Subject: Wheelchair for small dogs

Hello,

We run animal rehabilitation clinics and a web shop. Many small dogs come to us with weak or paralysed hind legs and sound front legs. For them we need a two-wheeled dog wheelchair that carries the hindquarters while the dog walks on its front legs. We expect to sell 10,000 a year and want to stock as few versions as possible.

It is for dogs of up to 10 kg. It must carry the dog's whole weight, and half as much again without lasting bend. Hips are 115 to 145 mm wide, and the distance from hips to chest varies by 100 mm. The sides of the frame must stand 155 to 180 mm above the floor, in steps of 12 mm or less. A few short-legged dogs need as little as 135 mm; a one-time refit with a screwdriver is fine for them. All other settings are made at home with one small key at most.

The cart should weigh no more than 1 kg. It has to pass along a car ramp that is 430 mm wide, stay upright across a 25 degree slope and cross a 12 mm door sill. The dog must be able to turn on the spot. Its hind legs need free room, and dragging paws must be held off the floor.

Owners put the dog in and take it out by hand, without tools. The soft parts come off the same way for washing. The cart meets rain, wet grass and road salt, and nobody will grease it or pump it up.

We already stock 15 mm webbing and side-release buckles as spares, so the harness should take those.

We can pay about 75 US dollars a cart ex works, with tooling spread over three years.

Kind regards,
Purchasing, small animal aids

**Design reasoning**

## What the dog puts into the cart

A 10 kg dog weighs 98 N. The saddle is designed for 111 N, which allows for an overweight dog. Half as much again is 1.5 × 98 = 147 N, and that must leave no lasting bend. On a kerb all of it can land on one wheel.

The sill sets the towing load. A wheel of 51 mm radius at a 12 mm edge needs √(51² − 39²)/39 = 0.84 of its load as pull. That is 94 N, or 47 N a side; the tow line is designed for 55 N a side.

## Free hind legs, and a cart that stays upright

The frame is a U, open at the front, on two separate legs. The legs lean 12° outward and 10° back.

| Choice | Alternative | Why it loses |
|---|---|---|
| Separate legs | Straight axle | Crosses the room of the hind legs |
| 12° splay | Upright legs | Tips at about 25° at the narrowest, highest setting, with no margin |
| | 20° splay | 437 mm wide at the widest setting |
| Aluminium tube | Steel, same sections | Tubes alone weigh about 1.2 kg |
| 102 mm wheel | 75 mm wheel | Sill takes 60 N a side |
| Clamped leg | Welded leg | Lowest setting stays at 139 mm |
| Snap buttons | Friction clamps | Height depends on how hard the owner tightens |

At 12° the half-track is 156 mm at the narrowest, highest setting. With the weight taken 50 mm above the 200 mm high frame, the cart tips at atan(156/250) = 32°.

The rake puts the axle 161 × sin 10° = 28 mm behind the saddle's middle. The harness therefore carries 111 × 28/246 = 13 N, and about 19 N with the rails at their shortest. On level ground the rails rest in the harness and don't lift the chest; on a steep climb they can. Without the dog, the cart tips onto its nose.

## Eleven tubes from two sections

Price and stock both favour one adjustable cart. Six outer tubes share a 23 × 16 mm oval; five inner tubes share an 18 × 9 mm flat-sided section with 1.5 mm walls. The flat sides stop rotation, and 0.4 mm of play lets them slide.

The oval's bore sits 1 mm off centre. One wall is then 4.3 mm thick, enough for M4 threads. The other is milled flat to 1.3 mm where the buttons come out.

Each inner tube holds one or two 5 mm buttons on hairpin springs. Pressing one 2.5 mm with the key frees the tube; a set screw, turned with the same key, takes up the rattle. At 111 N a leg's button bears on 5 × 1.1 mm of wall, which gives 20 MPa.

- Height: seven holes at 10.5 mm, 139 to 200 mm at the arm's axis.
- Length: seven holes at 20 mm, 120 mm of travel.
- Width: three holes a side, 124 to 164 mm clear. A fourth would leave 104 mm, too narrow for hips of 115 mm, and would shorten the connector's hold in the rear arms.

## A knuckle that lets the leg move

A block and a cover clamp each leg to its side arm with four M4 screws. Two pegs on the block locate the leg. With the cover off, the leg moves to a second pair of holes 52 mm away, and the fourth button hole then gives 120 mm. The cover is 0.14 mm tight on the coated leg and seats on the arm, so extra screw torque doesn't bend it further.

## Wheels that need no care

The tyre is skinned foam, moulded round a flange on the hub. Two sealed 696 bearings sit 14 mm apart, and each wheel turns on its own bolt, so the dog can pivot.

The bolt sees about 3.0 Nm at the strut's face. Alone, its 5.99 mm shank would carry 3000/21.1 = 142 MPa. At 147 N that makes 188 MPa, only 8% under the 205 MPa or so at which annealed 304 yields. The nut's 4 Nm adds about 4/(0.2 × 0.006) = 3300 N, or 118 MPa, and takes it past yield. The bolt must become work-hardened A2-70, which yields at 450 MPa. The test must also put all 147 N on one wheel and leave the bolt straight. A bush reaches through the strut to the far wall, so the nut can't crush the tube. The hub's shoulder is 8.7 mm wide and the spacer 9 mm, so the nut clamps only the inner rings.

## Saddle, harness and paws

Two padded webbing loops, joined by a wrap, take the hind legs and pelvis. With an estimated 30 mm of sag at the widest setting, each of the four ends pulls inward with about 111/4 × 82/30 = 76 N. Horns on the ring clips rest on the arm's shoulder and turn that pull upward, into the lock on the stud. The clips roll off by hand.

The same pull bends the connector. At 147 N it is 201 N a side, 109 mm ahead of the connector, which makes 22 Nm. The tube sees 22,000/143 = 154 MPa, to which the wheels' lever adds less than 20; 6061-T6 yields at about 240 MPa. The welded corners see 22,000/360 = 61 MPa and, softened, yield at about 105. At the widest setting 39 mm of connector sits in each rear arm and presses on its mouth with 22/0.039 = 560 N. Spread over an estimated 10 mm of the arm, that puts about 160 MPa in its thinnest wall. With only 21 mm held it would be about 300 MPa, and the arm would stay bent.

Each rail passes through a ring on the harness. Prongs on the ring snap into an ordinary 15 mm buckle socket on the rail. This saves a latch of our own, and the customer already stocks the socket. Squeezing the prongs frees the harness.

Two cord stirrups with foam cuffs hook onto the back of the frame and hold up the paws.

## How each family is made

| Pieces | Material | Process | What it asks |
|---|---|---|---|
| Arms, legs | 6061-T6 | Extrude, saw, mill, tap, powder coat; weld arms | Thick wall at threads |
| Rails, struts, connector | 6061-T6 | Extrude, saw, drill, anodise | One section |
| Spacers, collars, bushes | 6061-T6 | Turn | Square ends |
| Knuckles | PA6-GF30 | Injection mould | Cored walls, draft |
| Hubs | PA6 | Injection mould | Thin ribs, straight seats |
| Clips, discs, tow rings, bases | Acetal | Injection mould | Draft |
| Caps, plugs | LDPE | Injection mould | Crush ribs |
| Button springs | 301 strip | Pierce, form | Bend radius of four thicknesses |
| Keepers | 304 strip | Stamp, fold | Holes clear of bends |
| Buttons, studs, axle bolts | 304 | Cold head; turn the studs' groove, grind the bolts' shank | Modest heads |
| Stirrup loops | 304 wire | Bend, flatten, pierce | Round bends |
| Tyres | Polyurethane foam | Mould on hub | Thick section |
| Pads, sleeves | Foam rubber, neoprene | Cut | Constant section |
| Straps, cords | Nylon | Cut, sew, knot | Overlaps at loaded ends |

At 10,000 carts a year, moulds pay for the handed knuckles; milling their angled seats would take many set-ups a cart.

Bearings, screws, washers, nuts, rivets, buckles, ladder locks, sliders, hooks, cord locks and hook-and-loop tape are bought.

## Order of assembly

1. Weld and coat the frame halves; fit studs and stirrup loops.
2. Stake the buttons to their springs and push them into the inner tubes.
3. Fold the keepers round the socket bars and rivet them to the rails.
4. Insert the rails into the frame halves and join the halves with the connector.
5. Foam the tyres, press in the bearings and bolt the wheels to the struts.
6. Snap the struts into the legs and press on the leg caps.
7. Clamp the legs in the knuckles and tighten the set screws.
8. Sew the saddle and harness with their fittings threaded on, then clip them to the frame. Hook on the stirrups.

## Check against the brief

| Target | Verdict |
|---|---|
| Whole weight; half as much again | Open: the axle bolt needs harder steel; to be tested at 147 N, also on one wheel and at the widest setting |
| Hips 115 to 145 mm | Met: 124 to 164 mm clear between the arms |
| Length, 100 mm | Met: 120 mm |
| Height 155 to 180 mm, steps of 12 mm | Met: 139 to 200 mm, steps of 10.1 mm |
| 135 mm after refit | Met: 120 mm |
| One small key | Met: 2 mm, for set screws and buttons |
| 1 kg | Estimated 0.83 kg; to be weighed |
| 430 mm ramp | Met: 386 mm at the widest |
| 25° slope | 32° calculated; to be tested |
| 12 mm sill | To be tested |
| Turning on the spot, free hind legs | Met: separate wheels, no axle between the legs, at least 124 mm clear |
| Paws off the floor | To be tested at the lowest settings; at 120 mm the shortest cuff clears the floor by 10 mm at most, so the stirrups must get shorter |
| Dog and soft parts off by hand | Laid out for it; not shown until the forces are tested |
| Rain and salt, no upkeep | To be tested; the bearings' own seals are the only ones; if they rust, stainless bearings are needed |
| 15 mm webbing and buckles | Webbing met, 15 mm; buckle makes differ, so the prongs must be matched to the buyer's socket, still to be asked for |
| 75 dollars | Not costed; quotes needed, with moulds spread over 30,000 carts; served by one cart size, two tube sections, moulded knuckles and the stock socket |
| 10,000 a year | Processes chosen for it |

Weak spots that stay open:

- The stress where the connector enters the rear arms rests on estimates of the saddle's sag and of how the push spreads. The test at 147 N must therefore also be run at the widest setting and leave no lasting bend. A spread push also has a shorter lever, about 39 − 10 = 29 mm, which raises the 160 MPa to about 160 × 39/29 = 215 MPa, close to the 240 MPa at which the arm yields.
- The cover's grip depends on its moulded size. Each 0.1 mm of extra nip adds an estimated 30 MPa. Its tolerance and creep must be settled before release.
- Moulded bearing seats scatter, so their press fit varies; the hub needs a tolerance there.
- Past its last hole, an inner tube pulls right out. Stops must be added; the model has none yet.

design.py (build123d, millimetres) builds the pieces and their assembly, and ends with product, the parts list, where each made piece names the folder of its shop programs. Part 1 of 2:

FILE: design.py
"""Rear-support wheelchair for a small dog. The dog faces +x, with its right side toward -y."""
from itertools import pairwise
from math import asin, cos, degrees, pi, radians, sin, tan

from build123d import *


RIGHT, LEFT = SIDES = (-1, 1)
DRAFT = 1.5  # of mouldings
COAT = 0.07  # of powder on the outer tubes
GRIP = 3  # straight length of a moulded press fit, behind its lead-in

# Tubes: an oval outside, a flat-sided one inside it
OUTER_H, OUTER_W = 23, 16
INNER_H, INNER_W = 18, 9
INNER_WALL, PLAY = 1.5, 0.4
BORE_H, BORE_W = INNER_H + PLAY, INNER_W + PLAY
BORE_OFF = 1  # toward the buttons, which leaves the other wall thick enough to tap
GROOVE_W, GROOVE_DEPTH = 12, 1
LATCH_D, M3, M4, M6 = 5.3, 3, 4, 6
SCREW_L, GRUB_L, WASHER_T = 10, 4, 0.8
SCREW_TIP = BORE_W / 2 - BORE_OFF + 0.6  # a knuckle screw ends short of the bore at all tolerances

# Frame, from the knuckles forward and from the middle outward
HALF_WIDTH, BACK, FRONT, TIP = 70, -110, 88, 246
REAR_GAP, CONNECTOR_L, RAIL_L = 8, 126, 254  # the connector ends short of the corners' welds at the narrowest setting
SIDE_ARM_L, REAR_ARM_L, RAIL_Y = FRONT - BACK, HALF_WIDTH - REAR_GAP / 2, HALF_WIDTH - BORE_OFF
STUD_X, DISC_X, LOOP_Y = 55, 184, 49
KNUCKLE_SCREWS = (-31.5, -22, 22, 31.5)

# Legs
RAKE, SPLAY, LEG_OUT = 10, 12, 21
LEG_L, LEG_DROP, STRUT_L = 119, 82, 138
BUTTON_TO_AXLE, AXLE_TO_END = 100, 12

# Holes of the outer tubes, from the mouth
LEG_HOLES = [-21 - 10.5 * k for k in range(7)]
SIDE_HOLES = [-14 - 20 * k for k in range(7)]
REAR_HOLES = [-13 - 10 * k for k in range(3)]
LEG_SET, SIDE_SET, REAR_SET = LEG_HOLES[0], SIDE_HOLES[2], REAR_HOLES[2]  # where the buttons stand
SIDE_GRUB = -14
GRUB = -8  # set screws of legs and rear arms
PEGS, PEG_H, KNUCKLE_SHIFT = (-78.5, -89), 2.5, 52
PEG_HOLES = [x + shift for shift in (KNUCKLE_SHIFT, 0) for x in PEGS]

# Snap buttons
BUTTON_D, BUTTON_H, BUTTON_R, BUTTON_HOLE = 5, 4, 1.2, 5.2
TAIL_D, LEAF_HOLE, STAKE_D, STAKE_H = 2.5, 2.6, 3.6, 0.6  # staked flat: the whole button is 5.1 high and passes along the 6 mm bore
LEAF_T, LEAF_W, LEAF_L, LEAF_R = 0.5, 9, 24, 2  # full-hard strip
LEAF_FREE = 12  # degrees that the hairpin opens when it is free
LEAF_Z = INNER_W / 2 - INNER_WALL
PRESS = LEAF_Z + BUTTON_H - INNER_W / 2  # frees the outer tube
PRESS_OUT = BUTTON_H - BUTTON_R / 2  # from here its rounded top slips out of its own hole, and it can be drawn out with its spring

# Knuckles, outward from the arm's axis
COVER_L, COVER_H, COVER_RIM, COVER_CROWN = 80, 25, 3, 4
WELL_W, WELL_FLOOR = 10, SCREW_TIP + SCREW_L - WASHER_T
COVER_WALL, COVER_ROOF, WELL_WALL = 2.4, 4.2, 2
CHANNEL_DRAFT = DRAFT + degrees(asin(sin(radians(RAKE)) * sin(radians(SPLAY))))  # rake and splay tilt the leg's channel against the mould's pull

# Caps and plugs
CAP_H, PLUG_H = 5, 1.5
SHANK_L, CRUSH_R, CRUSH = 7, 0.8, 0.15  # the bore crushes six ribs on the shank

# Wheels, outward from the strut's axis
WHEEL_D, WHEEL_OUT, TYRE_W, TYRE_R = 102, 26.5, 28, 11
RIM_D, RIM_W, HUB_WALL, RIBS, RIB_T, RIB_Z = 66, 23, 2.5, 12, 1.7, -8
DISH_FLOOR, DISH_Z, DISH_R = -1.5, 5, 4
KEY_H, KEY_T = 3, 3  # the flange that keys the tyre
BEARING_D, BEARING_W, INNER_RING_D, SEAT_LEAD = 15, 5, 8.9, 0.5  # bearing 696
SEAT_TIGHT = 0.2
END_FLOAT = 0.3  # behind the inboard bearing's outer ring, so that the nut clamps only the inner rings
AXLE_D, AXLE_L, AXLE_THREAD, AXLE_KEY, AXLE_HEAD_H = M6 - 0.01, 45, 9.5, 10, 4  # ground to h6, a slip fit in both 696 bearings; its nut takes 4 Nm
AXLE_HEADED_D, RUN_OUT = 6.2, 1  # the shank stays as headed next to the head, inside the washer
SPACER_D, SPACER_BORE, SPACER_L, COLLAR_L, AXLE_WASHER_T = 8.5, 6.2, 9, 2, 1.6
BUSH_D, BUSH_L, BUSH_NOSE, SPIGOT_D, SPIGOT_L, CHAMFER = 12, 5, 2, SPACER_D - 0.1, INNER_W - INNER_WALL, 0.3
BEARINGS = [INNER_W / 2 + BUSH_L + k * (BEARING_W + SPACER_L) for k in range(2)]
HEIGHT = (((LEG_DROP + LEG_SET + BUTTON_TO_AXLE) * cos(radians(RAKE)) + WHEEL_D / 2 - TYRE_R) * cos(radians(SPLAY))
          - (BORE_OFF + WHEEL_OUT - TYRE_W / 2 + TYRE_R) * sin(radians(SPLAY)) + TYRE_R)

# Studs and ring clips
STUD_HEAD_D, STUD_HEAD_H, STUD_R, STUD_KEY = 7, 3.5, 0.5, 3
STUD_D, STUD_L, STUD_COLLAR, STUD_SOCKET, STUD_THREAD, SPOT_FACE = 5, 10, 5.5, 2, 3.6, 0.4
CLIP_D, CLIP_FACE, CLIP_SKIRT, KEYHOLE, THUMB_D, THUMB_Y, CLIP_BAR_Y, CLIP_BAR_D = 22, 2.2, 6.5, 4.7, 24, -17, 15, 4.2
NECK_W, SLIT_PITCH, CLIP_WALL, HORN_W, HORN_L = STUD_D - 0.25, 10, 2, 3, 11
CLIP_OUT = OUTER_W / 2 + COAT + CLIP_SKIRT
CLIP_ROLL = 15  # degrees that a clip rolls down round the arm to bring its keyhole's wide end over the stud

# Stirrups
WIRE_D, LOOP_R, LOOP_RISE, LOOP_PITCH, LOOP_FLAT = 3.5, 5, 19, 36, 7.6
FLAT_W, FLAT_T, FLAT_HOLE = 1.96 * WIRE_D, 0.4 * WIRE_D, 3.2
HOOK_L, HOOK_W, HOOK_T, HOOK_EYE, HOOK_FOOT = 44, 23, 4, 6, 8
CORD_D, LOCK_D, LOCK_DROP = 2.5, 16, 123
STRAND_X, KNOT_DROP, KNOT_R, CORD_TAIL = CORD_D / 2 + 0.05, 34, 2.3, 12
KNOT = [(0, 0, 0), (0, 3, 0), (7, 4, -1), (7, 1, -5.5), (3.5, -5, -1), (5.5, 6, 3), (1, 6.5, -5.5), (7, -1.5, -0.5), (7, -CORD_TAIL, -0.5)]  # overhand
CUFF_SPAN, CUFF_SAG, CUFF_R, CUFF_TILT, CUFF_DROP = 120, 7, 230, 11, 180
CUFF_WALL = 6
SWING = 7  # degrees that each stirrup hangs outward

# Webbing and its fittings
WEB_W, WEB_T, LAYER = 15, 1, 1.1
BAR_D, BAR_PITCH, LOCK_T, LOCK_TAB = 2.5, 6, 6.5, 7
LOCK_PITCH = 3.5  # a ladder lock's gripping bar stands close to its raised one, so that the loaded strand pinches the tail
EYE = (BAR_D + WEB_T) / 2
FOAM_D, FOAM_WALL, TUCK_R = 15, 2.5, 1.5
BUCKLE_W, BUCKLE_T, SOCKET_L, PLUG_BAR = 21, 8, 25.5, 6.5  # 15 mm side-release buckle
TUNNEL_W, TUNNEL_T, CATCH, PRONG_L, BARB, GUIDE_W, GUIDE_L = 17.4, 5.4, 8, 19, 1.2, 6.4, 20.5
PRONG_PLAY, PRONG_PAD = 0.2, 4.5
PRONG_Y, PRONG_STEM = TUNNEL_W / 2 - PRONG_PLAY, CATCH + 2 * PRONG_PLAY
SOCKET_MID = BUCKLE_T / 2 - BAR_D / 2 - WEB_T

# Saddle
SADDLE_Z, SADDLE_R, WRAP_W = (OUTER_H + WEB_T) / 2, 41, 34
TAPE_W, TAPE_T = 30, 0.8  # hook-and-loop
SLIDER_Y, FOAM_END, HANDLE_Y, HANDLE_DIP, HANDLE_LAP = HALF_WIDTH - BAR_PITCH, 52, HALF_WIDTH + 27, 10, 24
RING_PAD = (WEB_W + 0.2 + 2 * FOAM_WALL, FOAM_D, FOAM_WALL)  # the webbing draws the tube oval
WRAP_X, WRAP_R, WRAP_STEP = RING_PAD[0] - FOAM_D / 2, (FOAM_D + WEB_T) / 2, WEB_T + 2 * TAPE_T

# Harness coupling, outward from the rail's axis
DISC_D, DISC_T = 22, 5.5
DISC_FLOOR, DISC_LIP, DISC_STOP = 1.5, 1.5, 2.5
KEEPER_T, KEEPER_W, KEEPER_PITCH = 1.5, 15.5, 7
RIVET_D, RIVET_HOLE, RIVET_X, KEEPER_END = 4, 4.1, 14, 19
TAB_W, TAB_L = 11, 12  # the keeper's ends are narrowed to clear the fingers that pinch the prongs
KEEPER_LAP = KEEPER_T + 0.02
RIVET_GRIP = INNER_W + DISC_FLOOR + KEEPER_LAP + KEEPER_T
SOCKET_OUT = INNER_W / 2 + DISC_T + BUCKLE_T / 2
KEEPER_H = BUCKLE_T - WEB_T + KEEPER_T + 0.2
SOCKET_X = DISC_X + (KEEPER_PITCH - KEEPER_T - BAR_D) / 2
TOW_L, TOW_ROOT, TOW_FACE, RING_L, RING_WALL, RING_PLAY = 10, 2.5, SOCKET_OUT + 5, 5, 3, 0.6
TOW_PRONG, TOW_RECESS = 2.5, 7  # the prongs root deep in the block, so that they are stout and still easy to squeeze
BEAD_D, BEAD_PITCH, BARREL_D, BASE_L, BASE_FLOOR = 4.8, 24, 8, 14, 2
FOOT_OUT = -(INNER_W + RING_PLAY + RING_WALL) / 2
BASE_OUT = FOOT_OUT - RING_WALL / 2 - WEB_T - BAR_D / 2
TOW_X = SOCKET_X + SOCKET_L + TOW_L
BASE_X = TOW_X - RING_L

# Harness
HARNESS_X, SHOULDER_EYE, GIRTH_EYE, BREAST_EYE = 214, 20, -20, BASE_X + 14
PAD_T, PAD_Y = 3, RAIL_Y + BASE_OUT - BAR_D / 2 - 2 * (WEB_T + LAYER)
PAD_OUTLINE = [(-10, -37, 3), (21, -37, 3), (21, -12, 12), (42, -12, 4), (42, 12, 4), (21, 12, 10), (21, 27, 3), (-10, 27, 3)]
SLEEVE = (23, WEB_T + LAYER + 3, 1.5)  # width, thickness, wall; smooth, without stitches or creases
BUCKLE_Y = PAD_Y + BUCKLE_T / 2
SHOULDER, BREAST, GIRTH = (27, 14, 2), (36, 10, 2), (30, 10, 5)  # rise, corner radius, webbing left bare
CROWN_R = 50

SIDE_TAPS = [x - FRONT for x in (-STUD_X, *KNUCKLE_SCREWS, STUD_X)] + [SIDE_GRUB]
LOOP_TAPS = [REAR_GAP / 2 - LOOP_Y + s * LOOP_PITCH / 2 for s in SIDES]
RAIL_BUTTON, CONNECTOR_BUTTON = FRONT + SIDE_SET, REAR_GAP / 2 - REAR_SET
ON_FACE = (Align.CENTER, Align.CENTER, Align.MIN)
UNDER_FACE = (Align.CENTER, Align.CENTER, Align.MAX)


# ---------------------------------------------------------------- frame

def outer_section():
    with BuildSketch() as section:
        Ellipse(OUTER_H / 2, OUTER_W / 2)
        with Locations((0, BORE_OFF)):
            SlotOverall(BORE_H, BORE_W, mode=Mode.SUBTRACT)
    return section.sketch


def outer_tube(length, mitre, latches, back_holes, spot_faces=()):
    """Mouth at the origin, tube along -x; the buttons come out in a milled flat on +z."""
    with BuildPart() as tube:
        with BuildSketch(Plane.YZ):
            add(outer_section())
        extrude(amount=-length - OUTER_W)
        split(bisect_by=Plane.YZ.offset(-length).rotated((0, mitre, 0)))
        with BuildSketch(Plane.XY.offset(OUTER_W / 2)):
            SlotCenterToCenter(-2 * latches[-1], GROOVE_W)
        extrude(amount=GROOVE_DEPTH, both=True, mode=Mode.SUBTRACT)
        with Locations([(x, 0, OUTER_W / 2) for x in latches]):
            Hole(LATCH_D / 2, OUTER_W / 2)
        for d, places in back_holes.items():
            with Locations([(x, 0, -OUTER_W / 2) for x in places]):
                Hole(d / 2, OUTER_W / 2)
        for x in spot_faces:
            with Locations((x, 0, -OUTER_W / 2)):
                Hole(GROOVE_W / 2, SPOT_FACE)  # a flat, bare seat for the stud's collar
    return tube.part


SIDE_ARM = (SIDE_ARM_L, 45, SIDE_HOLES, {M4: SIDE_TAPS}, [s * STUD_X - FRONT for s in SIDES])
REAR_ARM = (REAR_ARM_L, 45, REAR_HOLES, {M4: [GRUB], M3: LOOP_TAPS})
LEG = (LEG_L, 0, LEG_HOLES, {M4: [GRUB], LATCH_D: PEG_HOLES})


def make_side_arm():
    return outer_tube(*SIDE_ARM)


def make_rear_arm():
    return outer_tube(*REAR_ARM)


def make_leg():
    return outer_tube(*LEG)


def inner_tube(end, length, holes):
    """Along x up to end; holes are (x, which flat, diameter)."""
    with BuildPart() as tube:
        with BuildSketch(Plane.YZ.offset(end)):
            SlotOverall(INNER_H, INNER_W)
            offset(amount=-INNER_WALL, mode=Mode.SUBTRACT)
        extrude(amount=-length)
        for x, flat, d in holes:
            with Locations((x, 0, flat * INNER_W / 2)):
                Hole(d / 2, INNER_W / 2)
    return tube.part


RAIL = (TIP - PLUG_H, RAIL_L, [(RAIL_BUTTON, -1, BUTTON_HOLE), *[(DISC_X + RIVET_X, s, RIVET_HOLE) for s in SIDES]])
STRUT = (BUTTON_TO_AXLE + AXLE_TO_END, STRUT_L, [(0, 1, BUTTON_HOLE), (BUTTON_TO_AXLE, 1, SPACER_D), (BUTTON_TO_AXLE, -1, SPACER_BORE)])
CONNECTOR = (CONNECTOR_L / 2, CONNECTOR_L, [(s * CONNECTOR_BUTTON, 1, BUTTON_HOLE) for s in SIDES])


def make_rail():
    return inner_tube(*RAIL)


def make_strut():
    return inner_tube(*STRUT)


def make_connector():
    return inner_tube(*CONNECTOR)


def rounded(runs):
    """Straight runs, joined by arcs."""
    return Wire(runs[:1] + [edge for a, b in pairwise(runs) for edge in (Edge.make_tangent_arc(a @ 1, a % 1, b @ 0), b)])


def laid(*bars):
    """A line laid round bars (x, y, radius); it turns right where the radius is negative."""
    runs = []
    for (x0, y0, r0), (x1, y1, r1) in pairwise(bars):
        span = Vector(x1 - x0, y1 - y0)
        aside = span.normalized().rotate(Axis.Z, -90 - degrees(asin((r1 - r0) / span.length)))
        runs.append(Edge.make_line(Vector(x0, y0) + aside * r0, Vector(x1, y1) + aside * r1))
    return rounded(runs)


def mirrored(*bars):
    """A last bar on the middle line belongs to both halves."""
    return [*bars, *[(-x, y, r) for x, y, r in reversed(bars if bars[-1][0] else bars[:-1])]]


def across(line):
    return Plane(line @ 0, (0, 0, 1), line % 0)


def strip(line, width=WEB_W, thickness=WEB_T):
    with BuildPart() as band:
        with BuildSketch(across(line)):
            Rectangle(width, thickness)
        sweep(path=line)
    return band.part


def leaf_line():
    y, r = LEAF_Z - LEAF_T / 2, LEAF_R + LEAF_T / 2
    return laid((-LEAF_W / 2, y, 0), (LEAF_L, y - r, -r), (BUTTON_D / 2, -y, 0))


def make_button_spring():
    # A hairpin wedged in the inner tube
    with BuildPart() as spring:
        add(strip(leaf_line(), LEAF_W, LEAF_T), rotation=(90, 0, 0))
        with Locations((0, 0, LEAF_Z)):
            Hole(LEAF_HOLE / 2, LEAF_Z)
    return spring.part


def make_button(staked=True):
    with BuildPart() as button:
        Cylinder(BUTTON_D / 2, BUTTON_H, align=ON_FACE)
        fillet(button.edges().sort_by(Axis.Z)[-1], BUTTON_R)
        Cylinder(TAIL_D / 2, LEAF_T, align=UNDER_FACE)
        with Locations((0, 0, -LEAF_T)):
            d = STAKE_D if staked else TAIL_D
            Cylinder(d / 2, STAKE_H * (STAKE_D / d) ** 2, align=UNDER_FACE)
    return button.part


def tube_plug(head, head_h, bore_h, bore_w):
    """The head stands on z = 0; the ribs of the hollow shank grip under it and taper to a lead-in."""
    with BuildPart() as plug:
        extrude(head, head_h, taper=DRAFT)
        fillet(plug.edges().group_by(Axis.Z)[-1], 1)
        with BuildSketch():
            SlotOverall(bore_h, bore_w)
        extrude(amount=-SHANK_L, taper=DRAFT)
        x, y = (bore_h - bore_w) / 2, bore_w / 2 + CRUSH - CRUSH_R
        with Locations([(s * u, v, -GRIP) for s in SIDES for u, v in ((x - 1, y), (x + y, 0), (x - 1, -y))]):
            Cylinder(CRUSH_R, GRIP, align=ON_FACE)
            Cone(0.2, CRUSH_R, GRIP, align=UNDER_FACE)
        with BuildSketch(Plane.XY.offset(-SHANK_L)):
            SlotOverall(bore_h - 3, bore_w - 3)
        extrude(amount=SHANK_L + head_h - 2, taper=DRAFT, mode=Mode.SUBTRACT)
    return plug.part


def make_leg_cap():
    return tube_plug(Pos(0, BORE_OFF) * Ellipse(OUTER_H / 2, OUTER_W / 2), CAP_H, BORE_H, BORE_W)


def make_end_plug():
    return tube_plug(SlotOverall(INNER_H, INNER_W), PLUG_H, INNER_H - 2 * INNER_WALL, INNER_W - 2 * INNER_WALL)


def make_stud():
    with BuildPart() as stud:
        with Locations((0, 0, STUD_L)):
            Cylinder(STUD_HEAD_D / 2, STUD_HEAD_H, align=ON_FACE)
        fillet(stud.edges().sort_by(Axis.Z)[-1], STUD_R)
        Cylinder(STUD_D / 2, STUD_L, align=ON_FACE)
        Cylinder(STUD_HEAD_D / 2, STUD_COLLAR, align=ON_FACE)
        Cylinder(M4 / 2, STUD_THREAD, align=UNDER_FACE)
        with BuildSketch(Plane.XY.offset(STUD_L + STUD_HEAD_H)):
            RegularPolygon(STUD_KEY / 2, 6, major_radius=False)  # for a 3 mm hexagon key
        extrude(amount=-STUD_SOCKET, mode=Mode.SUBTRACT)
    return stud.part


def loop_line():
    end, y = (LOOP_PITCH + LOOP_FLAT) / 2, WIRE_D / 2
    return laid(*mirrored((end, y, 0), (2 * LOOP_R, y + LOOP_R, -LOOP_R), (0, LOOP_RISE - LOOP_R, LOOP_R)))


def make_stirrup_loop():
    # A wire eye strap with flattened ends, on the back of each rear arm
    with BuildPart() as loop:
        with BuildSketch(across(loop_line())):
            Circle(WIRE_D / 2)
        sweep(path=loop_line())
        Box(4 * LOOP_R, 4 * LOOP_RISE, FLAT_W, mode=Mode.INTERSECT)
        for s in SIDES:
            with BuildSketch(Plane.YZ.offset(s * 2 * LOOP_R)), Locations((WIRE_D / 2, 0)):
                Circle(WIRE_D / 2)
            with BuildSketch(Plane.YZ.offset(s * (LOOP_PITCH - LOOP_FLAT) / 2)), Locations((FLAT_T / 2, 0)):
                Rectangle(FLAT_T, FLAT_W)
            loft()
            with Locations(Pos(s * LOOP_PITCH / 2, FLAT_T / 2) * Rot(90, 0, 0)):
                Box(LOOP_FLAT, FLAT_W, FLAT_T)
                Hole(FLAT_HOLE / 2, FLAT_T)
    return loop.part


# ---------------------------------------------------------------- knuckles

def leg_place(side):
    """The leg where it crosses the knuckle: x down the leg, z outward."""
    return Pos(0, 0, LEG_OUT) * Rot(side * SPLAY, 0, 0) * Rot(0, 0, side * (90 + RAKE))


def leg_section(side):
    return Plane(leg_place(side) * Plane.YZ.location)


def arm_seat():
    with BuildPart() as seat:
        with BuildSketch(Plane.YZ):
            Ellipse(OUTER_H / 2, OUTER_W / 2)
        extrude(amount=COVER_L, both=True)
    return seat.part


def arch(side, drop):
    """All that lies under the cover's face, which rises from both ends to bridge the leg."""
    with BuildPart() as roof:
        with BuildSketch(leg_section(side)) as profile, Locations((0, -drop)):
            top = OUTER_W / 2 + COVER_CROWN
            Polygon((-50, -30), (50, -30), (50, -10), (9, top), (-9, top), (-50, -10), align=None)
            fillet(profile.vertices().group_by(Axis.Y)[-1], 25)
        extrude(amount=COVER_L / 2, both=True)
    return roof.part


def screw_wells(wall):
    inner, outer = KNUCKLE_SCREWS[2:]
    with BuildSketch() as slots, GridLocations(inner + outer + wall, 0, 2, 1):
        SlotCenterToCenter(outer - inner + wall, WELL_W + 2 * wall)
    return slots.sketch


def cover_body(side):
    with BuildPart() as body:
        with BuildSketch(Plane.XY.offset(COVER_RIM)):
            RectangleRounded(COVER_L, COVER_H, 4.5)
        extrude(amount=2 * LEG_OUT, taper=DRAFT)
        add(arch(side, 0), mode=Mode.INTERSECT)
        fillet([e for e in body.edges() if e.bounding_box().min.Z > OUTER_W / 2 and (abs(e.center().Y) > 5 or abs(e.center().X) > KNUCKLE_SCREWS[-1])], 2.5)
        with BuildSketch(Plane.XY.offset(WELL_FLOOR)):
            add(screw_wells(0))
        extrude(amount=LEG_OUT, taper=-DRAFT, mode=Mode.SUBTRACT)
    return body.part

def knuckle_cover(side):
    """Its bosses and rim close on the arm, so the screws can't overbend it; it is 0.14 tight on the coated leg, which it grips with about 800 N."""
    with BuildPart() as coring:
        with BuildSketch(Plane.XY.offset(COVER_RIM)):
            RectangleRounded(COVER_L - 2 * COVER_WALL, COVER_H - 2 * COVER_WALL, 2)
        extrude(amount=2 * LEG_OUT, taper=DRAFT)
        with BuildSketch(Plane.XY.offset(WELL_FLOOR - 3.5)):
            add(screw_wells(WELL_WALL))
        extrude(amount=2 * LEG_OUT, taper=-DRAFT, mode=Mode.SUBTRACT)
        add(arch(side, COVER_ROOF), mode=Mode.INTERSECT)
        roof = [f.edges() for f in coring.faces() if f.normal_at().Z > 0.5 and f.center().Z > WELL_FLOOR]
        fillet([e for e in coring.edges() if sum(e in edges for edges in roof) == 1], COVER_WALL / 3)
        with Locations([(x, 0) for x in KNUCKLE_SCREWS]):
            Hole(M4)  # leaves a boss under each screw
    with BuildPart() as cover:
        add(cover_body(side))
        add([arm_seat(), coring.part], mode=Mode.SUBTRACT)
        with BuildSketch(leg_section(side)):
            Ellipse(OUTER_H / 2, OUTER_W / 2)
            with Locations((0, 1)):
                Trapezoid(OUTER_H + 3.5, 26, 90 - CHANNEL_DRAFT, align=(Align.CENTER, Align.MAX))
        extrude(amount=COVER_H, both=True, mode=Mode.SUBTRACT)
        with Locations([(x, 0) for x in KNUCKLE_SCREWS]):
            Hole(M4 / 2 + 0.25)
        # the hexagon key reaches the button in the two top holes through the cover
        with Locations([(leg_place(side) * Pos(LEG_DROP + x, 0, OUTER_W / 2)).position for x in LEG_HOLES[-2:]]):
            Hole(LATCH_D / 2)
    return cover.part


def block_body(side, inset=0):
    """The block between arm and leg, or with an inset the room cored out of it."""
    x, y = OUTER_H / 2 + 0.1 - inset, COVER_H / 2 - inset
    skew = -side * y * tan(radians(RAKE))
    with BuildPart() as body:
        with BuildSketch(Plane.XY.offset(COVER_RIM)) as outline:
            Polygon((-x - skew, -y), (x - skew, -y), (x + skew, y), (-x + skew, y), align=None)
            fillet(outline.vertices(), 1)
        extrude(amount=LEG_OUT, taper=DRAFT)
        split(bisect_by=Plane(leg_place(side)).offset(-3.5 - inset), keep=Keep.BOTTOM)
        with BuildSketch(leg_section(side)):
            Ellipse(OUTER_H / 2 + inset, OUTER_W / 2 + inset)
        extrude(amount=COVER_H, both=True, mode=Mode.SUBTRACT)
    return body.part


def knuckle_block(side):
    with BuildPart() as block:
        add(block_body(side))
        # two pegs locate the leg
        with Locations([leg_place(side) * Pos(LEG_DROP + x, 0, -OUTER_W / 2) for x in PEGS]):
            Cone(BUTTON_D / 2, 1.9, PEG_H, align=ON_FACE)
        add([arm_seat(), block_body(side, COVER_WALL)], mode=Mode.SUBTRACT)
    return block.part


def make_right_cover():
    return knuckle_cover(RIGHT)


def make_left_cover():
    return knuckle_cover(LEFT)


def make_right_block():
    return knuckle_block(RIGHT)


def make_left_block():
    return knuckle_block(LEFT)


# ---------------------------------------------------------------- wheels

def make_hub():
    """Dished outside (+z), where the bearings' boss stands out of the dish, and ribbed inside."""
    rim, edge, boss, lean = RIM_D / 2, RIM_W / 2, BEARING_D / 2 + HUB_WALL, 0.3
    low, high, inside = BEARINGS[0] - WHEEL_OUT, BEARINGS[1] + BEARING_W - WHEEL_OUT, RIM_D / 2 - HUB_WALL
    with BuildPart() as hub:
        with BuildSketch(Plane.XZ) as section:
            web = (boss + lean, DISH_FLOOR - HUB_WALL), (inside - lean, DISH_Z - HUB_WALL)
            Polygon((0, low), (boss, low), *web, (inside, -edge), (rim, -edge), (rim + lean, 0), (rim, edge), (0, edge), align=None)
            fillet([section.vertices().sort_by_distance(corner)[0] for corner in web], HUB_WALL / 4)
            with Locations((rim + KEY_H / 2, 0)):
                Rectangle(KEY_H, KEY_T)
        revolve(axis=Axis.Z)
        with BuildSketch(Plane.XY.offset(DISH_Z)), PolarLocations((boss + inside) / 2, RIBS):
            Rectangle(inside - boss + 2, RIB_T)
        extrude(amount=RIB_Z - DISH_Z, taper=1)
        with BuildSketch(Plane.XZ) as dish:
            shoulder = BEARING_D / 2 - 1
            Polygon((0, low), (shoulder, low), (shoulder - lean, high), (boss, high), (boss + lean, DISH_FLOOR), (inside - lean, DISH_Z), (inside, edge), (0, edge), align=None)
            for corner, r in (((inside, DISH_Z), DISH_R), ((boss, DISH_FLOOR), HUB_WALL / 4)):
                fillet(dish.vertices().sort_by_distance(corner)[0], r)
        revolve(axis=Axis.Z, mode=Mode.SUBTRACT)
        # seats for two 696 bearings, with lead-ins; the shoulder between them is narrower than the spacer, and the outboard bearing lies on it
        seat = (BEARING_D - SEAT_TIGHT) / 2
        with BuildSketch(Plane.XZ):
            for mouth, floor, s in ((low, low + BEARING_W + END_FLOAT, -1), (high, high - BEARING_W, 1)):
                Polygon((0, floor), (seat, floor), (seat, mouth - s * (BEARING_W - GRIP)), (seat + SEAT_LEAD, mouth), (0, mouth), align=None)
        revolve(axis=Axis.Z, mode=Mode.SUBTRACT)
    return hub.part


def tyre_body():
    with BuildPart() as body:
        with BuildSketch(Plane.XZ):
            with Locations((WHEEL_D / 2 - TYRE_R, 0)):
                SlotOverall(TYRE_W, 2 * TYRE_R, rotation=90)
            Rectangle(RIM_D, TYRE_W, mode=Mode.SUBTRACT)
        revolve(axis=Axis.Z)
    return body.part


def make_tyre():
    with BuildPart() as tyre:
        add(tyre_body())
        add(make_hub(), mode=Mode.SUBTRACT)
    return tyre.part


def ring(outside, bore, length):
    with BuildPart() as part:
        Cylinder(outside / 2, length, align=ON_FACE)
        Hole(bore / 2)
    return part.part


def make_spacer():
    # Between the bearings
    return ring(SPACER_D, SPACER_BORE, SPACER_L)


def make_axle_collar():
    # Under the nut, so that it bears on the inner ring alone
    return ring(SPACER_D, SPACER_BORE, COLLAR_L)


def make_axle_bolt():
    with BuildPart() as bolt:
        with BuildSketch():
            RegularPolygon(AXLE_KEY / 2, 6, major_radius=False)  # for a 10 mm spanner
        extrude(amount=AXLE_HEAD_H)
        Cylinder(AXLE_HEADED_D / 2, RUN_OUT, align=UNDER_FACE)
        Cylinder(AXLE_D / 2, AXLE_L, align=UNDER_FACE)
        with Locations((0, 0, -AXLE_L)):
            Cylinder(M6 / 2, AXLE_THREAD, align=ON_FACE)  # a standard bolt's thread would reach under the outer bearing
    return bolt.part


def make_axle_bush():
    # Its spigot crosses the strut to the far wall, so that the bolt can't crush the tube
    with BuildPart() as bush:
        Cylinder(BUSH_D / 2, BUSH_L - BUSH_NOSE, align=ON_FACE)
        Cylinder(SPACER_D / 2, BUSH_L, align=ON_FACE)
        Cylinder(SPIGOT_D / 2, SPIGOT_L, align=UNDER_FACE)
        chamfer(bush.edges().sort_by(Axis.Z)[0], CHAMFER)
        Hole(SPACER_BORE / 2)
    return bush.part


# ---------------------------------------------------------------- saddle

def make_ring_clip():
    """The stud lies at the origin, y is up; slits let the keyhole's neck spring past it."""
    x = (WEB_W + CLIP_BAR_D) / 2 + 0.5
    with BuildPart() as clip:
        with BuildSketch(Plane.XZ.offset(-THUMB_Y)), Locations((THUMB_D / 2 - 1.2, 0)):
            Ellipse(1.2, 1.9)
        revolve(axis=Axis((0, THUMB_Y, 0), (0, 0, 1)))
        with BuildLine() as frame:
            FilletPolyline((-x + 2, 3), (-x, CLIP_BAR_Y), (x, CLIP_BAR_Y), (x - 2, 3), radius=CLIP_BAR_D / 2 + 0.2)
        with BuildSketch(across(frame.wire())):
            Circle(CLIP_BAR_D / 2)
        sweep()
        # Two horns behind the bar lie on the arm's shoulder: they take the strap's inward pull and turn it upward, into the lock
        for z, low, high, w in ((0, 4, CLIP_BAR_Y + 0.5, HORN_W), (-HORN_L, 4.5, OUTER_H / 2 + 1, HORN_W - 0.6)):
            with BuildSketch(Plane.XY.offset(z)), Locations((x - 0.4, (low + high) / 2)):
                RectangleRounded(w, high - low, 1)
        horn = loft()
        mirror(horn, about=Plane.YZ)
        with BuildSketch(Plane.XZ) as dome:
            Polygon((0, -CLIP_SKIRT), (CLIP_D / 2 - 0.2, -CLIP_SKIRT), (CLIP_D / 2, 0), (CLIP_D / 2 - 1, CLIP_FACE), (0, CLIP_FACE), align=None)
            fillet(dome.vertices().sort_by_distance((CLIP_D / 2, CLIP_FACE))[0], 3)
        revolve(axis=Axis.Z)
        extrude(Face(Wire.make_circle(CLIP_D / 2 - CLIP_WALL)), -CLIP_SKIRT, taper=-DRAFT, mode=Mode.SUBTRACT)
        add(Pos(0, 0, COAT - CLIP_OUT) * arm_seat(), mode=Mode.SUBTRACT)
        with BuildSketch():
            Circle(STUD_D / 2 + 0.1)
            Rectangle(NECK_W, KEYHOLE, align=(Align.CENTER, Align.MIN))
            with Locations((0, KEYHOLE)):
                SlotOverall(STUD_HEAD_D + 1.2, STUD_HEAD_D + 0.4, rotation=90)
            with Locations((0, 1)), GridLocations(SLIT_PITCH, 0, 2, 1):
                SlotOverall(13, 1.2, rotation=90)
        extrude(amount=CLIP_FACE, mode=Mode.SUBTRACT)
    return clip.part


def ring_line():
    return laid(*mirrored((STUD_X, FOAM_END, 0), (STUD_X - SADDLE_R, RING_PAD[0] / 2 + SADDLE_R, -SADDLE_R)))


def hanger_line():
    """Outward and up: through the slider, over the arm, round the clip's bar and back."""
    inner, middle, outer = [(SLIDER_Y + k * BAR_PITCH, EYE + LAYER) for k in (-1, 0, 1)]
    return laid((FOAM_END, 0, 0), (*inner, EYE + LAYER), (*middle, -EYE), (*outer, EYE + LAYER),
                (HALF_WIDTH + CLIP_OUT, CLIP_BAR_Y - SADDLE_Z, (CLIP_BAR_D + WEB_T) / 2),
                (*outer, -EYE), (*middle, EYE + LAYER), (*inner, -EYE), (inner[0] - EYE, inner[1] + 0.6, 0))


def end_line(layer):
    hanger = Plane.YZ.offset(STUD_X) * hanger_line()
    turn = Plane(hanger @ 1, (1, 0, 0), (0, -1, 0)) * JernArc((0, 0), (0, 1), WEB_W, 90 + HANDLE_DIP)
    x = ((turn @ 1).X - HANDLE_LAP / 2) / cos(radians(HANDLE_DIP))
    y = HANDLE_Y + layer * LAYER - (turn @ 1).Y
    handle = Plane(turn @ 1, turn % 1, (turn % 1).cross(Vector(0, 1))) * laid((0, 0, 0), (1, 6, 6), (x - 1, y - 16, -16), (x, y, 0))
    level = Plane(handle @ 1, turn % 1, (0, 1, 0)) * JernArc((0, 0), (1, 0), WEB_W, HANDLE_DIP)
    return Wire([*hanger.edges(), *turn.edges(), *handle.edges(), *level.edges(), Edge.make_line(level @ 1, level @ 1 + (3 - HANDLE_LAP, 0))])


def ring_strap_line():
    return Wire([*end_line(1).edges(), *ring_line().edges(), *end_line(0).mirror(Plane.YZ).edges()])


def make_ring_strap():
    return strip(ring_strap_line())


def sleeve(line, width, thickness, wall, turn=0):
    with BuildPart() as tube:
        with BuildSketch(across(line)):
            SlotOverall(width, thickness, rotation=turn)
            offset(amount=-wall, mode=Mode.SUBTRACT)
        sweep(path=line)
    return tube.part


def make_ring_pad():
    return sleeve(ring_line(), *RING_PAD, turn=90)


def wrap_line():
    x, r, step = WRAP_X, WRAP_R, WRAP_STEP
    return laid((-x, -r, 0), (x, 0, r), (-x, -step / 2, r + step / 2), (x, 0, r + step), (-x, r + step, 0))


def make_centre_wrap():
    # Wound one and a half times round both pads
    return strip(wrap_line(), WRAP_W)


def wrap_tape(layer):
    # Loop tape is sewn on the wrap's inner end and hook tape under its outer end; they close over the whole lap, 80 mm
    r = WRAP_R + WEB_T / 2 + (layer + 0.5) * TAPE_T
    return strip(laid((-WRAP_X, -r, 0), (WRAP_X, 0, r), (-WRAP_X, r, 0)), TAPE_W, TAPE_T)


# ---------------------------------------------------------------- stirrups

def tilted(*bars):
    return [(*tuple(Vector(x, y).rotate(Axis.Z, CUFF_TILT) - (0, CUFF_DROP))[:2], r) for x, y, r in bars]


def cuff_line():
    return laid(*tilted(*mirrored((CUFF_SPAN / 2, CUFF_SAG, 0), (0, CUFF_R, -CUFF_R))))


def make_stirrup_pad():
    return sleeve(cuff_line(), FOAM_D, FOAM_D, CUFF_WALL)


def cord_line():
    """One cord through the pad. Both ends run up through the lock, which closes the cuff, and through the hook's foot, and are knotted outside its eye.
    The knots set the length: here it is let right out; drawn through and knotted again, the closed cuff hangs as little as 110 mm under the rear arms."""
    lift = (FOAM_D - CORD_D) / 2 - CUFF_WALL
    strand = mirrored((-STRAND_X, -KNOT_DROP, 0), (-STRAND_X - 6, -LOCK_DROP - 5, -6))
    cuff = laid(*strand[:2], *tilted(*mirrored((-CUFF_SPAN / 2, CUFF_SAG + lift + 4, 4), (0, CUFF_R + lift, CUFF_R))), *strand[2:])
    corners = [Vector(STRAND_X + x, y - KNOT_DROP, z) for x, y, z in KNOT]
    cuts = [0, *[KNOT_R * tan(radians((b - a).get_angle(c - b) / 2)) for a, b, c in zip(corners, corners[1:], corners[2:])], 0]
    knot = rounded([Edge.make_line(a + (b - a).normalized() * u, b + (a - b).normalized() * v) for (a, u), (b, v) in pairwise(zip(corners, cuts))])
    return Wire([*knot.mirror(Plane.YZ).edges(), *cuff.edges(), *knot.edges()])


def make_stirrup_cord():
    with BuildPart() as cord:
        with BuildSketch(across(cord_line())):
            Circle(CORD_D / 2)
        sweep(path=cord_line())
    return cord.part


# ---------------------------------------------------------------- harness coupling

def disc_body():
    """A tongue carries the keeper's ends, and two stops behind the socket hold it in line with the rail."""
    back, channel = SOCKET_X - DISC_X - BAR_D / 2 - 0.05, KEEPER_W + 0.2
    with BuildPart() as body:
        with BuildSketch(Plane.XY.offset(-DISC_LIP)):
            Circle(DISC_D / 2)
        extrude(amount=DISC_LIP + DISC_T, taper=DRAFT)
        fillet(body.edges().sort_by(Axis.Z)[-1], 1)
        with BuildSketch(Plane.XY.offset(DISC_T - 1)), Locations((back - 1.3, 0)), GridLocations(0, channel + 2, 1, 2):
            Rectangle(2.6, 3)
        extrude(amount=DISC_STOP + 1, taper=0.6)
        with BuildSketch(Plane.XY.offset(-DISC_LIP)), Locations((KEEPER_END / 2, 0)):
            RectangleRounded(KEEPER_END + 1, TAB_W + 2, 1)
        extrude(amount=DISC_LIP + DISC_FLOOR, taper=DRAFT)
        for x, w in (((-KEEPER_PITCH - KEEPER_T) / 2 - 0.1, channel), (DISC_D / 4, DISC_D)):
            with BuildSketch(Plane.XY.offset(DISC_FLOOR)), Locations((x + DISC_D, 0)):
                Rectangle(2 * DISC_D, w)
            extrude(amount=2 * DISC_T, taper=-0.6, mode=Mode.SUBTRACT)
    return body.part


def rail_seat():
    with BuildPart() as seat:
        with BuildSketch(Plane.YZ), Locations((0, -INNER_W / 2)):
            SlotOverall(INNER_H, INNER_W)
        extrude(amount=2 * DISC_D, both=True)
    return seat.part


def make_disc():
    # Its hollow back straddles the rail, so that it can't turn on the rivet
    with BuildPart() as disc:
        add(disc_body())
        add(rail_seat(), mode=Mode.SUBTRACT)
        with BuildSketch(Plane.XY.offset(-DISC_LIP)), Locations((-7.4, 0)):
            SlotOverall(10, 3, rotation=90)
        extrude(amount=DISC_LIP + DISC_T - 2, taper=DRAFT, mode=Mode.SUBTRACT)
        with Locations((RIVET_X, 0)):
            Hole(RIVET_HOLE / 2 + 0.1)
    return disc.part


def keeper_line(closed):
    """From the rear end over the top to the front end. Closed, both ends point forward, one on the other; open, they hang straight down."""
    r, x, low = 1.5 * KEEPER_T, KEEPER_PITCH / 2, DISC_FLOOR + KEEPER_T / 2 - DISC_T
    top = [(s * (x - r), KEEPER_H - KEEPER_T / 2 - r, -r) for s in SIDES]
    rear, front = [[(KEEPER_END, z, 0), (s * x + r, z + r, s * r)] if closed else [(s * x, z + s * x - KEEPER_END + r * (2 - pi / 2), 0)]
                   for s, z in zip(SIDES, (low, low + KEEPER_LAP))]
    return laid(*rear, *top, *front[::-1])


def make_keeper(closed=True):
    """A steel P-clip round the socket's bar. One rivet holds both its ends and the disc to the rail, under the socket."""
    line = keeper_line(closed)
    with BuildPart() as keeper:
        add([strip(line, TAB_W, KEEPER_T), strip(line.trim(TAB_L / line.length, 1 - TAB_L / line.length), KEEPER_W, KEEPER_T)], rotation=(90, 0, 0))
        for at in (KEEPER_END - RIVET_X, line.length - KEEPER_END + RIVET_X):
            with Locations(Plane.XZ * Plane(line @ (at / line.length), z_dir=(line % (at / line.length)).cross(Vector(0, 0, 1))).location):
                Hole(RIVET_HOLE / 2, KEEPER_T)
    return keeper.part


def prongs(stem, root=0):
    """Two sprung prongs with finger pads, and a pointed guide that leads them toward -x into a 15 mm side-release socket, whose mouth is at x = 0."""
    y, barb, z = PRONG_Y, -PRONG_STEM, TUNNEL_T / 2 - PRONG_PLAY
    with BuildPart() as fork:
        with BuildSketch() as plan:
            Polygon((root + 1, y - stem - 0.3), (root + 1, y), (barb, y), (barb, TUNNEL_W / 2 + BARB), (barb - PRONG_PAD, BUCKLE_W / 2 - PRONG_PLAY),
                    (-PRONG_L, y - 0.7), (-PRONG_L, y - stem / 2 - 0.7), (barb, y - stem), align=None)
            fillet(plan.vertices().sort_by_distance((barb, y))[0], 2 * PRONG_PLAY)
            Polygon((root + 1, 0), (root + 1, GUIDE_W / 2 + 0.4), (2 - PRONG_L, GUIDE_W / 2), (-GUIDE_L, 1), (-GUIDE_L, 0), align=None)  # also stops the squeezed prongs
            mirror(about=Plane.XZ)
        extrude(amount=TUNNEL_T, both=True)
        with BuildSketch(Plane.XZ):
            Polygon((TOW_L, 0), (TOW_L, z + 0.1), (2 - PRONG_L, z - 0.2), (-GUIDE_L, 0.6), (-GUIDE_L, 0), align=None)
            mirror(about=Plane.XZ)
        extrude(amount=BUCKLE_W, both=True, mode=Mode.INTERSECT)
        with BuildSketch(Plane.YZ.offset(root + 1)), GridLocations(0, TUNNEL_T, 1, 2):
            Rectangle(GUIDE_W / 2, TUNNEL_T - 2.2)  # cores the guide to an H
        extrude(amount=-GUIDE_L - TOW_L, taper=-0.6, mode=Mode.SUBTRACT)
    return fork.part


def make_tow_ring():
    """Front face at x = 0: a ring round the rail, prongs outside it, and a beaded foot inside."""
    block = TOW_FACE - TOW_ROOT
    with BuildPart() as tow:
        with BuildSketch(Plane.YZ):
            SlotOverall(INNER_H + RING_PLAY + 2 * RING_WALL, INNER_W + RING_PLAY + 2 * RING_WALL)
        extrude(amount=-RING_L, taper=1)
        with BuildSketch(Plane.YZ), Locations((0, TOW_ROOT + block / 2)):
            RectangleRounded(BUCKLE_W, block, 1)
        extrude(amount=-TOW_L, taper=1)
        with BuildSketch(Plane.YZ.offset(TOW_RECESS - TOW_L)):
            y, z, floor = BUCKLE_W / 2, TUNNEL_T / 2 + 0.9, (INNER_W + RING_PLAY) / 2 + RING_WALL + 0.2
            Polygon((0, floor), (y - 2.5, floor), (y - 2.5, SOCKET_OUT - z), (y + 1, SOCKET_OUT - z), (y + 1, SOCKET_OUT + z), (0, SOCKET_OUT + z), align=None)
            mirror(about=Plane.YZ)
        extrude(amount=-TOW_RECESS, taper=-1, mode=Mode.SUBTRACT)
        add(Pos(-TOW_L, 0, SOCKET_OUT) * prongs(TOW_PRONG, TOW_RECESS))
        fillet([e for e in tow.edges(Select.LAST).filter_by(Axis.Z).group_by(Axis.X)[-1] if GUIDE_W / 2 + 1 < abs(e.center().Y) < TUNNEL_W / 2], 0.6)
        with BuildSketch(Plane.YZ), Locations((0, FOOT_OUT)):
            Rectangle(BEAD_PITCH, RING_WALL - PLAY)
        extrude(amount=BASE_FLOOR - BASE_L - RING_L, taper=0.6)
        with BuildSketch(Plane.YZ), Locations((0, FOOT_OUT)), GridLocations(BEAD_PITCH, 0, 2, 1):
            Circle(BEAD_D / 2)
        extrude(amount=BASE_FLOOR - BASE_L - RING_L, taper=0.6)
        with BuildSketch(Plane.YZ):
            SlotOverall(INNER_H + RING_PLAY, INNER_W + RING_PLAY)
        extrude(amount=-TOW_L, taper=-1, mode=Mode.SUBTRACT)
        with Locations(Plane.YZ.offset(BASE_FLOOR - BASE_L - RING_L)), Locations((0, FOOT_OUT)), GridLocations(BEAD_PITCH, 0, 2, 1):
            Hole(0.85, 6.7)
    return tow.part

def clip_base_body():
    with BuildPart() as body:
        with BuildSketch(Plane.YZ), Locations((0, BASE_OUT)):
            RectangleRounded(BEAD_PITCH + 1, BAR_D, 0.8)
        extrude(amount=-BASE_L, taper=0.6)
        with BuildSketch(Plane.YZ), Locations((0, FOOT_OUT)), GridLocations(BEAD_PITCH, 0, 2, 1):
            Circle(BARREL_D / 2)
        extrude(amount=-BASE_L, taper=0.6)
    return body.part


def make_clip_base():
    # Lies in a webbing pocket; the tow ring's beads slide into its two barrels
    with BuildPart() as base:
        add(clip_base_body())
        with BuildSketch(Plane.YZ), Locations((0, FOOT_OUT)):
            Rectangle(BEAD_PITCH, RING_WALL)
        extrude(amount=BASE_FLOOR - BASE_L, taper=0.6, mode=Mode.SUBTRACT)
        with BuildSketch(Plane.YZ), Locations((0, FOOT_OUT)), GridLocations(BEAD_PITCH, 0, 2, 1):
            Circle((BEAD_D + PLAY) / 2)
        extrude(amount=BASE_FLOOR - BASE_L, taper=0.6, mode=Mode.SUBTRACT)
        with Locations(Plane.YZ), Locations((0, FOOT_OUT)), GridLocations(BEAD_PITCH, 0, 2, 1):
            Hole(1.2)
    return base.part


# ---------------------------------------------------------------- harness

def make_side_pad():
    with BuildPart() as pad:
        with BuildSketch() as outline:
            Polygon([(x, y) for x, y, _ in PAD_OUTLINE], align=None)
            for x, y, r in PAD_OUTLINE:
                fillet(outline.vertices().sort_by_distance((x, y))[0], r)
        extrude(amount=PAD_T / 2, both=True)
    return pad.part


def side_strap_line():
    # Both ends are folded back into eyes and box-stitched on the bare pad
    low, high = GIRTH_EYE, SHOULDER_EYE
    return laid((-0.5, LAYER, 0), (low + 4.5, LAYER + TUCK_R, -TUCK_R), (low, EYE, EYE), (high, EYE, EYE), (high - 4.5, LAYER + TUCK_R, -TUCK_R), (0.5, LAYER, 0))


def make_side_strap():
    return strip(side_strap_line())


def pocket_strap_line():
    # Its first end is box-stitched across the side strap while the rest lies open behind the pad. The rest is then led over the clip base,
    # round the breast socket's bar and back under the base, where the ends lap 28 mm. Two bar tacks close it through all three layers,
    # on the free flat between base and socket, before the tow ring goes on
    bar, tack = BREAST_EYE - BASE_X, LAYER - EYE + TUCK_R
    return laid((bar + 2, -EYE - LAYER, 0), (0.8 - BASE_L, -LAYER / 2, -EYE - LAYER / 2), (-0.5, 0, -EYE),
                (3.5, tack, TUCK_R), (bar - 3.5, tack, TUCK_R), (bar, 0, -EYE), (2 - BASE_L, -EYE, 0))


def make_pocket_strap():
    return strip(pocket_strap_line())


def arch_bars(rise, r, layer):
    return (BUCKLE_Y - SOCKET_MID - EYE - LAYER - r, LOCK_PITCH + 3, r + layer), (0, rise - CROWN_R, CROWN_R + layer)


def harness_line(rise, r, _):
    """An arch between two ladder locks; each tail comes back inside the sleeve."""
    corner, crown = arch_bars(rise, r, 0)
    tail = [(x, y, -radius) for x, y, radius in reversed(arch_bars(rise, r, LAYER))]
    grip = BUCKLE_Y - SOCKET_MID, LOCK_PITCH
    lock = [(*grip, EYE), (BUCKLE_Y + SOCKET_MID, 0, -EYE), (*grip, -EYE - LAYER)]
    return laid(*mirrored(*tail, *lock, corner, crown))


def sleeve_line(rise, r, bare):
    line = laid(*mirrored((BUCKLE_Y - SOCKET_MID - EYE - LAYER / 2, LOCK_PITCH, 0), *arch_bars(rise, r, LAYER / 2)))
    return line.trim(bare / line.length, 1 - bare / line.length)


def make_shoulder_strap():
    return strip(harness_line(*SHOULDER))


def make_breast_strap():
    return strip(harness_line(*BREAST))


def make_girth_strap():
    return strip(harness_line(*GIRTH))


def make_shoulder_sleeve():
    return sleeve(sleeve_line(*SHOULDER), *SLEEVE)


def make_breast_sleeve():
    return sleeve(sleeve_line(*BREAST), *SLEEVE)


def make_girth_sleeve():
    return sleeve(sleeve_line(*GIRTH), *SLEEVE)


# ---------------------------------------------------------------- bought parts

def ladder(bars, start, thickness, tab=0):
    """Two cheeks with bars (x, z) between them; a round tab on the last bar is lifted to let the strap out."""
    last = bars[-1][0]
    end = last + thickness / 2 - 0.2
    with BuildPart() as frame:
        with Locations(((start + end) / 2, 0)), GridLocations(0, BUCKLE_W - BAR_D, 1, 2):
            Box(end - start, BAR_D, thickness)
        fillet(frame.edges().filter_by(Axis.Y), thickness / 2 - 0.3)
        with Locations([(x, 0, z) for x, z in bars]):
            Cylinder(BAR_D / 2, BUCKLE_W - BAR_D, rotation=(90, 0, 0))
        if tab:
            with BuildSketch(Pos(last)):
                Ellipse(tab, BUCKLE_W / 2 - 0.5)
                split(bisect_by=Plane.YZ)
            extrude(amount=1, both=True)
    return frame.part


def make_slider():
    return ladder([(k * BAR_PITCH, 0) for k in (-1, 0, 1)], -BAR_PITCH - 1.8, 4)


def make_ladder_lock():
    return ladder([(-BAR_PITCH, -SOCKET_MID), (0, SOCKET_MID), (LOCK_PITCH, -SOCKET_MID)], -BAR_PITCH - 3, LOCK_T, LOCK_TAB)


def make_buckle_plug():
    with BuildPart() as plug:
        add([ladder([(PLUG_BAR, SOCKET_MID), (PLUG_BAR + LOCK_PITCH, -SOCKET_MID)], 0, LOCK_T, LOCK_TAB), prongs(1.5)])
        with BuildSketch(Plane.YZ):
            RectangleRounded(BUCKLE_W, BUCKLE_T, 1)
        extrude(amount=3)
    return plug.part


def make_buckle_socket():
    """Its bar lies at x = 0, next to the back (-z), and its mouth toward +x."""
    y = BUCKLE_W / 2
    with BuildPart() as socket:
        with BuildSketch(Plane.YZ.offset(-BAR_D / 2)):
            RectangleRounded(BUCKLE_W, BUCKLE_T, 1.5)
        extrude(amount=SOCKET_L + BAR_D / 2)
        with BuildSketch() as windows:
            Polygon((4, y + 1), (12, y - 5), (SOCKET_L - CATCH, y - 5), (SOCKET_L - CATCH, y + 1), align=None)
            fillet(windows.vertices().group_by(Axis.Y)[0], 3)
            mirror(about=Plane.XZ)
            Rectangle(7, WEB_W + 1)
        extrude(amount=BUCKLE_T, both=True, mode=Mode.SUBTRACT)
        with Locations((SOCKET_L, 0)):
            Box(2 * GUIDE_L + 1, TUNNEL_W, TUNNEL_T, mode=Mode.SUBTRACT)
        chamfer(socket.faces().sort_by(Axis.X)[-1].inner_wires().edges(), 0.7)
        with Locations((0, 0, -SOCKET_MID)):
            Cylinder(BAR_D / 2, WEB_W + 1, rotation=(90, 0, 0))
    return socket.part


def make_snap_hook():
    """Hangs from the origin; a bore leads the cord up through its foot into its eye."""
    x, top = HOOK_W / 2, WIRE_D / 2 + HOOK_T
    with BuildPart() as hook:
        with BuildSketch() as outline:
            Polygon((-x, top), (-x, -28), (-6, -HOOK_L), (6, -HOOK_L), (x, -28), (x, top), align=None)
            fillet(outline.vertices(), 7)
            with Locations((0, WIRE_D / 2 - 8)):
                SlotOverall(16, 14, rotation=90, mode=Mode.SUBTRACT)
        extrude(amount=HOOK_T / 2, both=True)
        fillet(hook.edges().filter_by(Plane.XY), 1.8)
        with Locations(Plane.XZ.offset(KNOT_DROP)):
            Cylinder(HOOK_FOOT / 2, HOOK_L - KNOT_DROP + 1, align=ON_FACE)
        with Locations(Plane.XZ.offset(KNOT_DROP - HOOK_EYE / 2)):
            Cylinder(STRAND_X + CORD_D / 2, HOOK_L, align=ON_FACE, mode=Mode.SUBTRACT)
            Box(HOOK_EYE, HOOK_FOOT, HOOK_EYE, mode=Mode.SUBTRACT)
        with Locations((-x, -4)):
            Box(x, 0.5, HOOK_T, rotation=(0, 0, 35), mode=Mode.SUBTRACT)  # where the sprung tongue shuts
    return hook.part


def make_cord_lock():
    with BuildPart() as lock:
        Sphere(LOCK_D / 2)
        Cylinder(3.5, LOCK_D / 2 + 2, rotation=(0, -90, 0), align=ON_FACE)
        Hole(CORD_D)
    return lock.part


def pan_screw(d, length, head_d, head_h):
    with BuildPart() as part:
        Cylinder(head_d / 2, head_h, align=ON_FACE)
        fillet(part.edges().sort_by(Axis.Z)[-1], head_h / 2)
        Cylinder(d / 2, length, align=UNDER_FACE)
        with BuildSketch(Plane.XY.offset(head_h)):
            Rectangle(d, d / 4)
            Rectangle(d / 4, d)
        extrude(amount=-0.6 * head_h, mode=Mode.SUBTRACT)
    return part.part


def make_rivet():
    # Its head lies on the rail's inner flat; its hollow tail is rolled over the keeper while the socket stands up on its bar
    with BuildPart() as rivet:
        Cylinder(3.75, 1.4, align=UNDER_FACE)
        fillet(rivet.edges().sort_by(Axis.Z)[0], 1.2)
        Cylinder(RIVET_D / 2, RIVET_GRIP, align=ON_FACE)
        with Locations((0, 0, RIVET_GRIP)):
            Cylinder(3.1, 0.9, align=ON_FACE)
            Hole(1.4, 1)
    return rivet.part


def make_set_screw():
    with BuildPart() as grub:
        Cylinder(M4 / 2, GRUB_L, align=UNDER_FACE)
        with BuildSketch():
            RegularPolygon(1, 6, major_radius=False)
        extrude(amount=-1.2, mode=Mode.SUBTRACT)
    return grub.part


def make_lock_nut():
    with BuildPart() as nut:
        with BuildSketch():
            RegularPolygon(5, 6, major_radius=False)
        extrude(amount=5.2)
        Cone(5, 11, 5.2, align=ON_FACE, mode=Mode.INTERSECT)
        Cylinder(4.6, 7, align=ON_FACE)
        Hole(M6 / 2)
    return nut.part


# ---------------------------------------------------------------- assembly

def place(x, y, z, along, out):
    """A place at z above the rails, with its x along and its z out."""
    return Plane((x, y, HEIGHT + z), along, out).location


if __name__ == "__main__":
    FORWARD, UP, DOWN, FLIP = (1, 0, 0), (0, 0, 1), (0, 0, -1), Rot(180, 0, 0)
    knuckles = [place(0, s * HALF_WIDTH, 0, FORWARD, (0, s, 0)) for s in SIDES]
    arms = [at * Pos(FRONT) * FLIP for at in knuckles]
    rails = [at * Pos(0, 0, -BORE_OFF) for at in knuckles]
    legs = [at * leg_place(s) * Pos(LEG_DROP) for at, s in zip(knuckles, SIDES)]
    rears = [place(BACK, s * REAR_GAP / 2, 0, (0, -s, 0), FORWARD) for s in SIDES]
    buttons = [at * Pos(x, 0, BORE_OFF) for tubes, x in ((arms, SIDE_SET), (legs, LEG_SET), (rears, REAR_SET)) for at in tubes]
    grubs = [at * FLIP * Pos(x, 0, INNER_W / 2 - BORE_OFF + GRUB_L) for tubes, x in ((arms, SIDE_GRUB), (legs + rears, GRUB)) for at in tubes]
    axles = [at * Pos(LEG_SET + BUTTON_TO_AXLE, 0, BORE_OFF) for at in legs]
    bearings = [at * Pos(0, 0, z) for at in axles for z in BEARINGS]

    tube_ends = [at * Pos(TIP - PLUG_H) for at in rails] + [at * Pos(AXLE_TO_END) for at in axles]
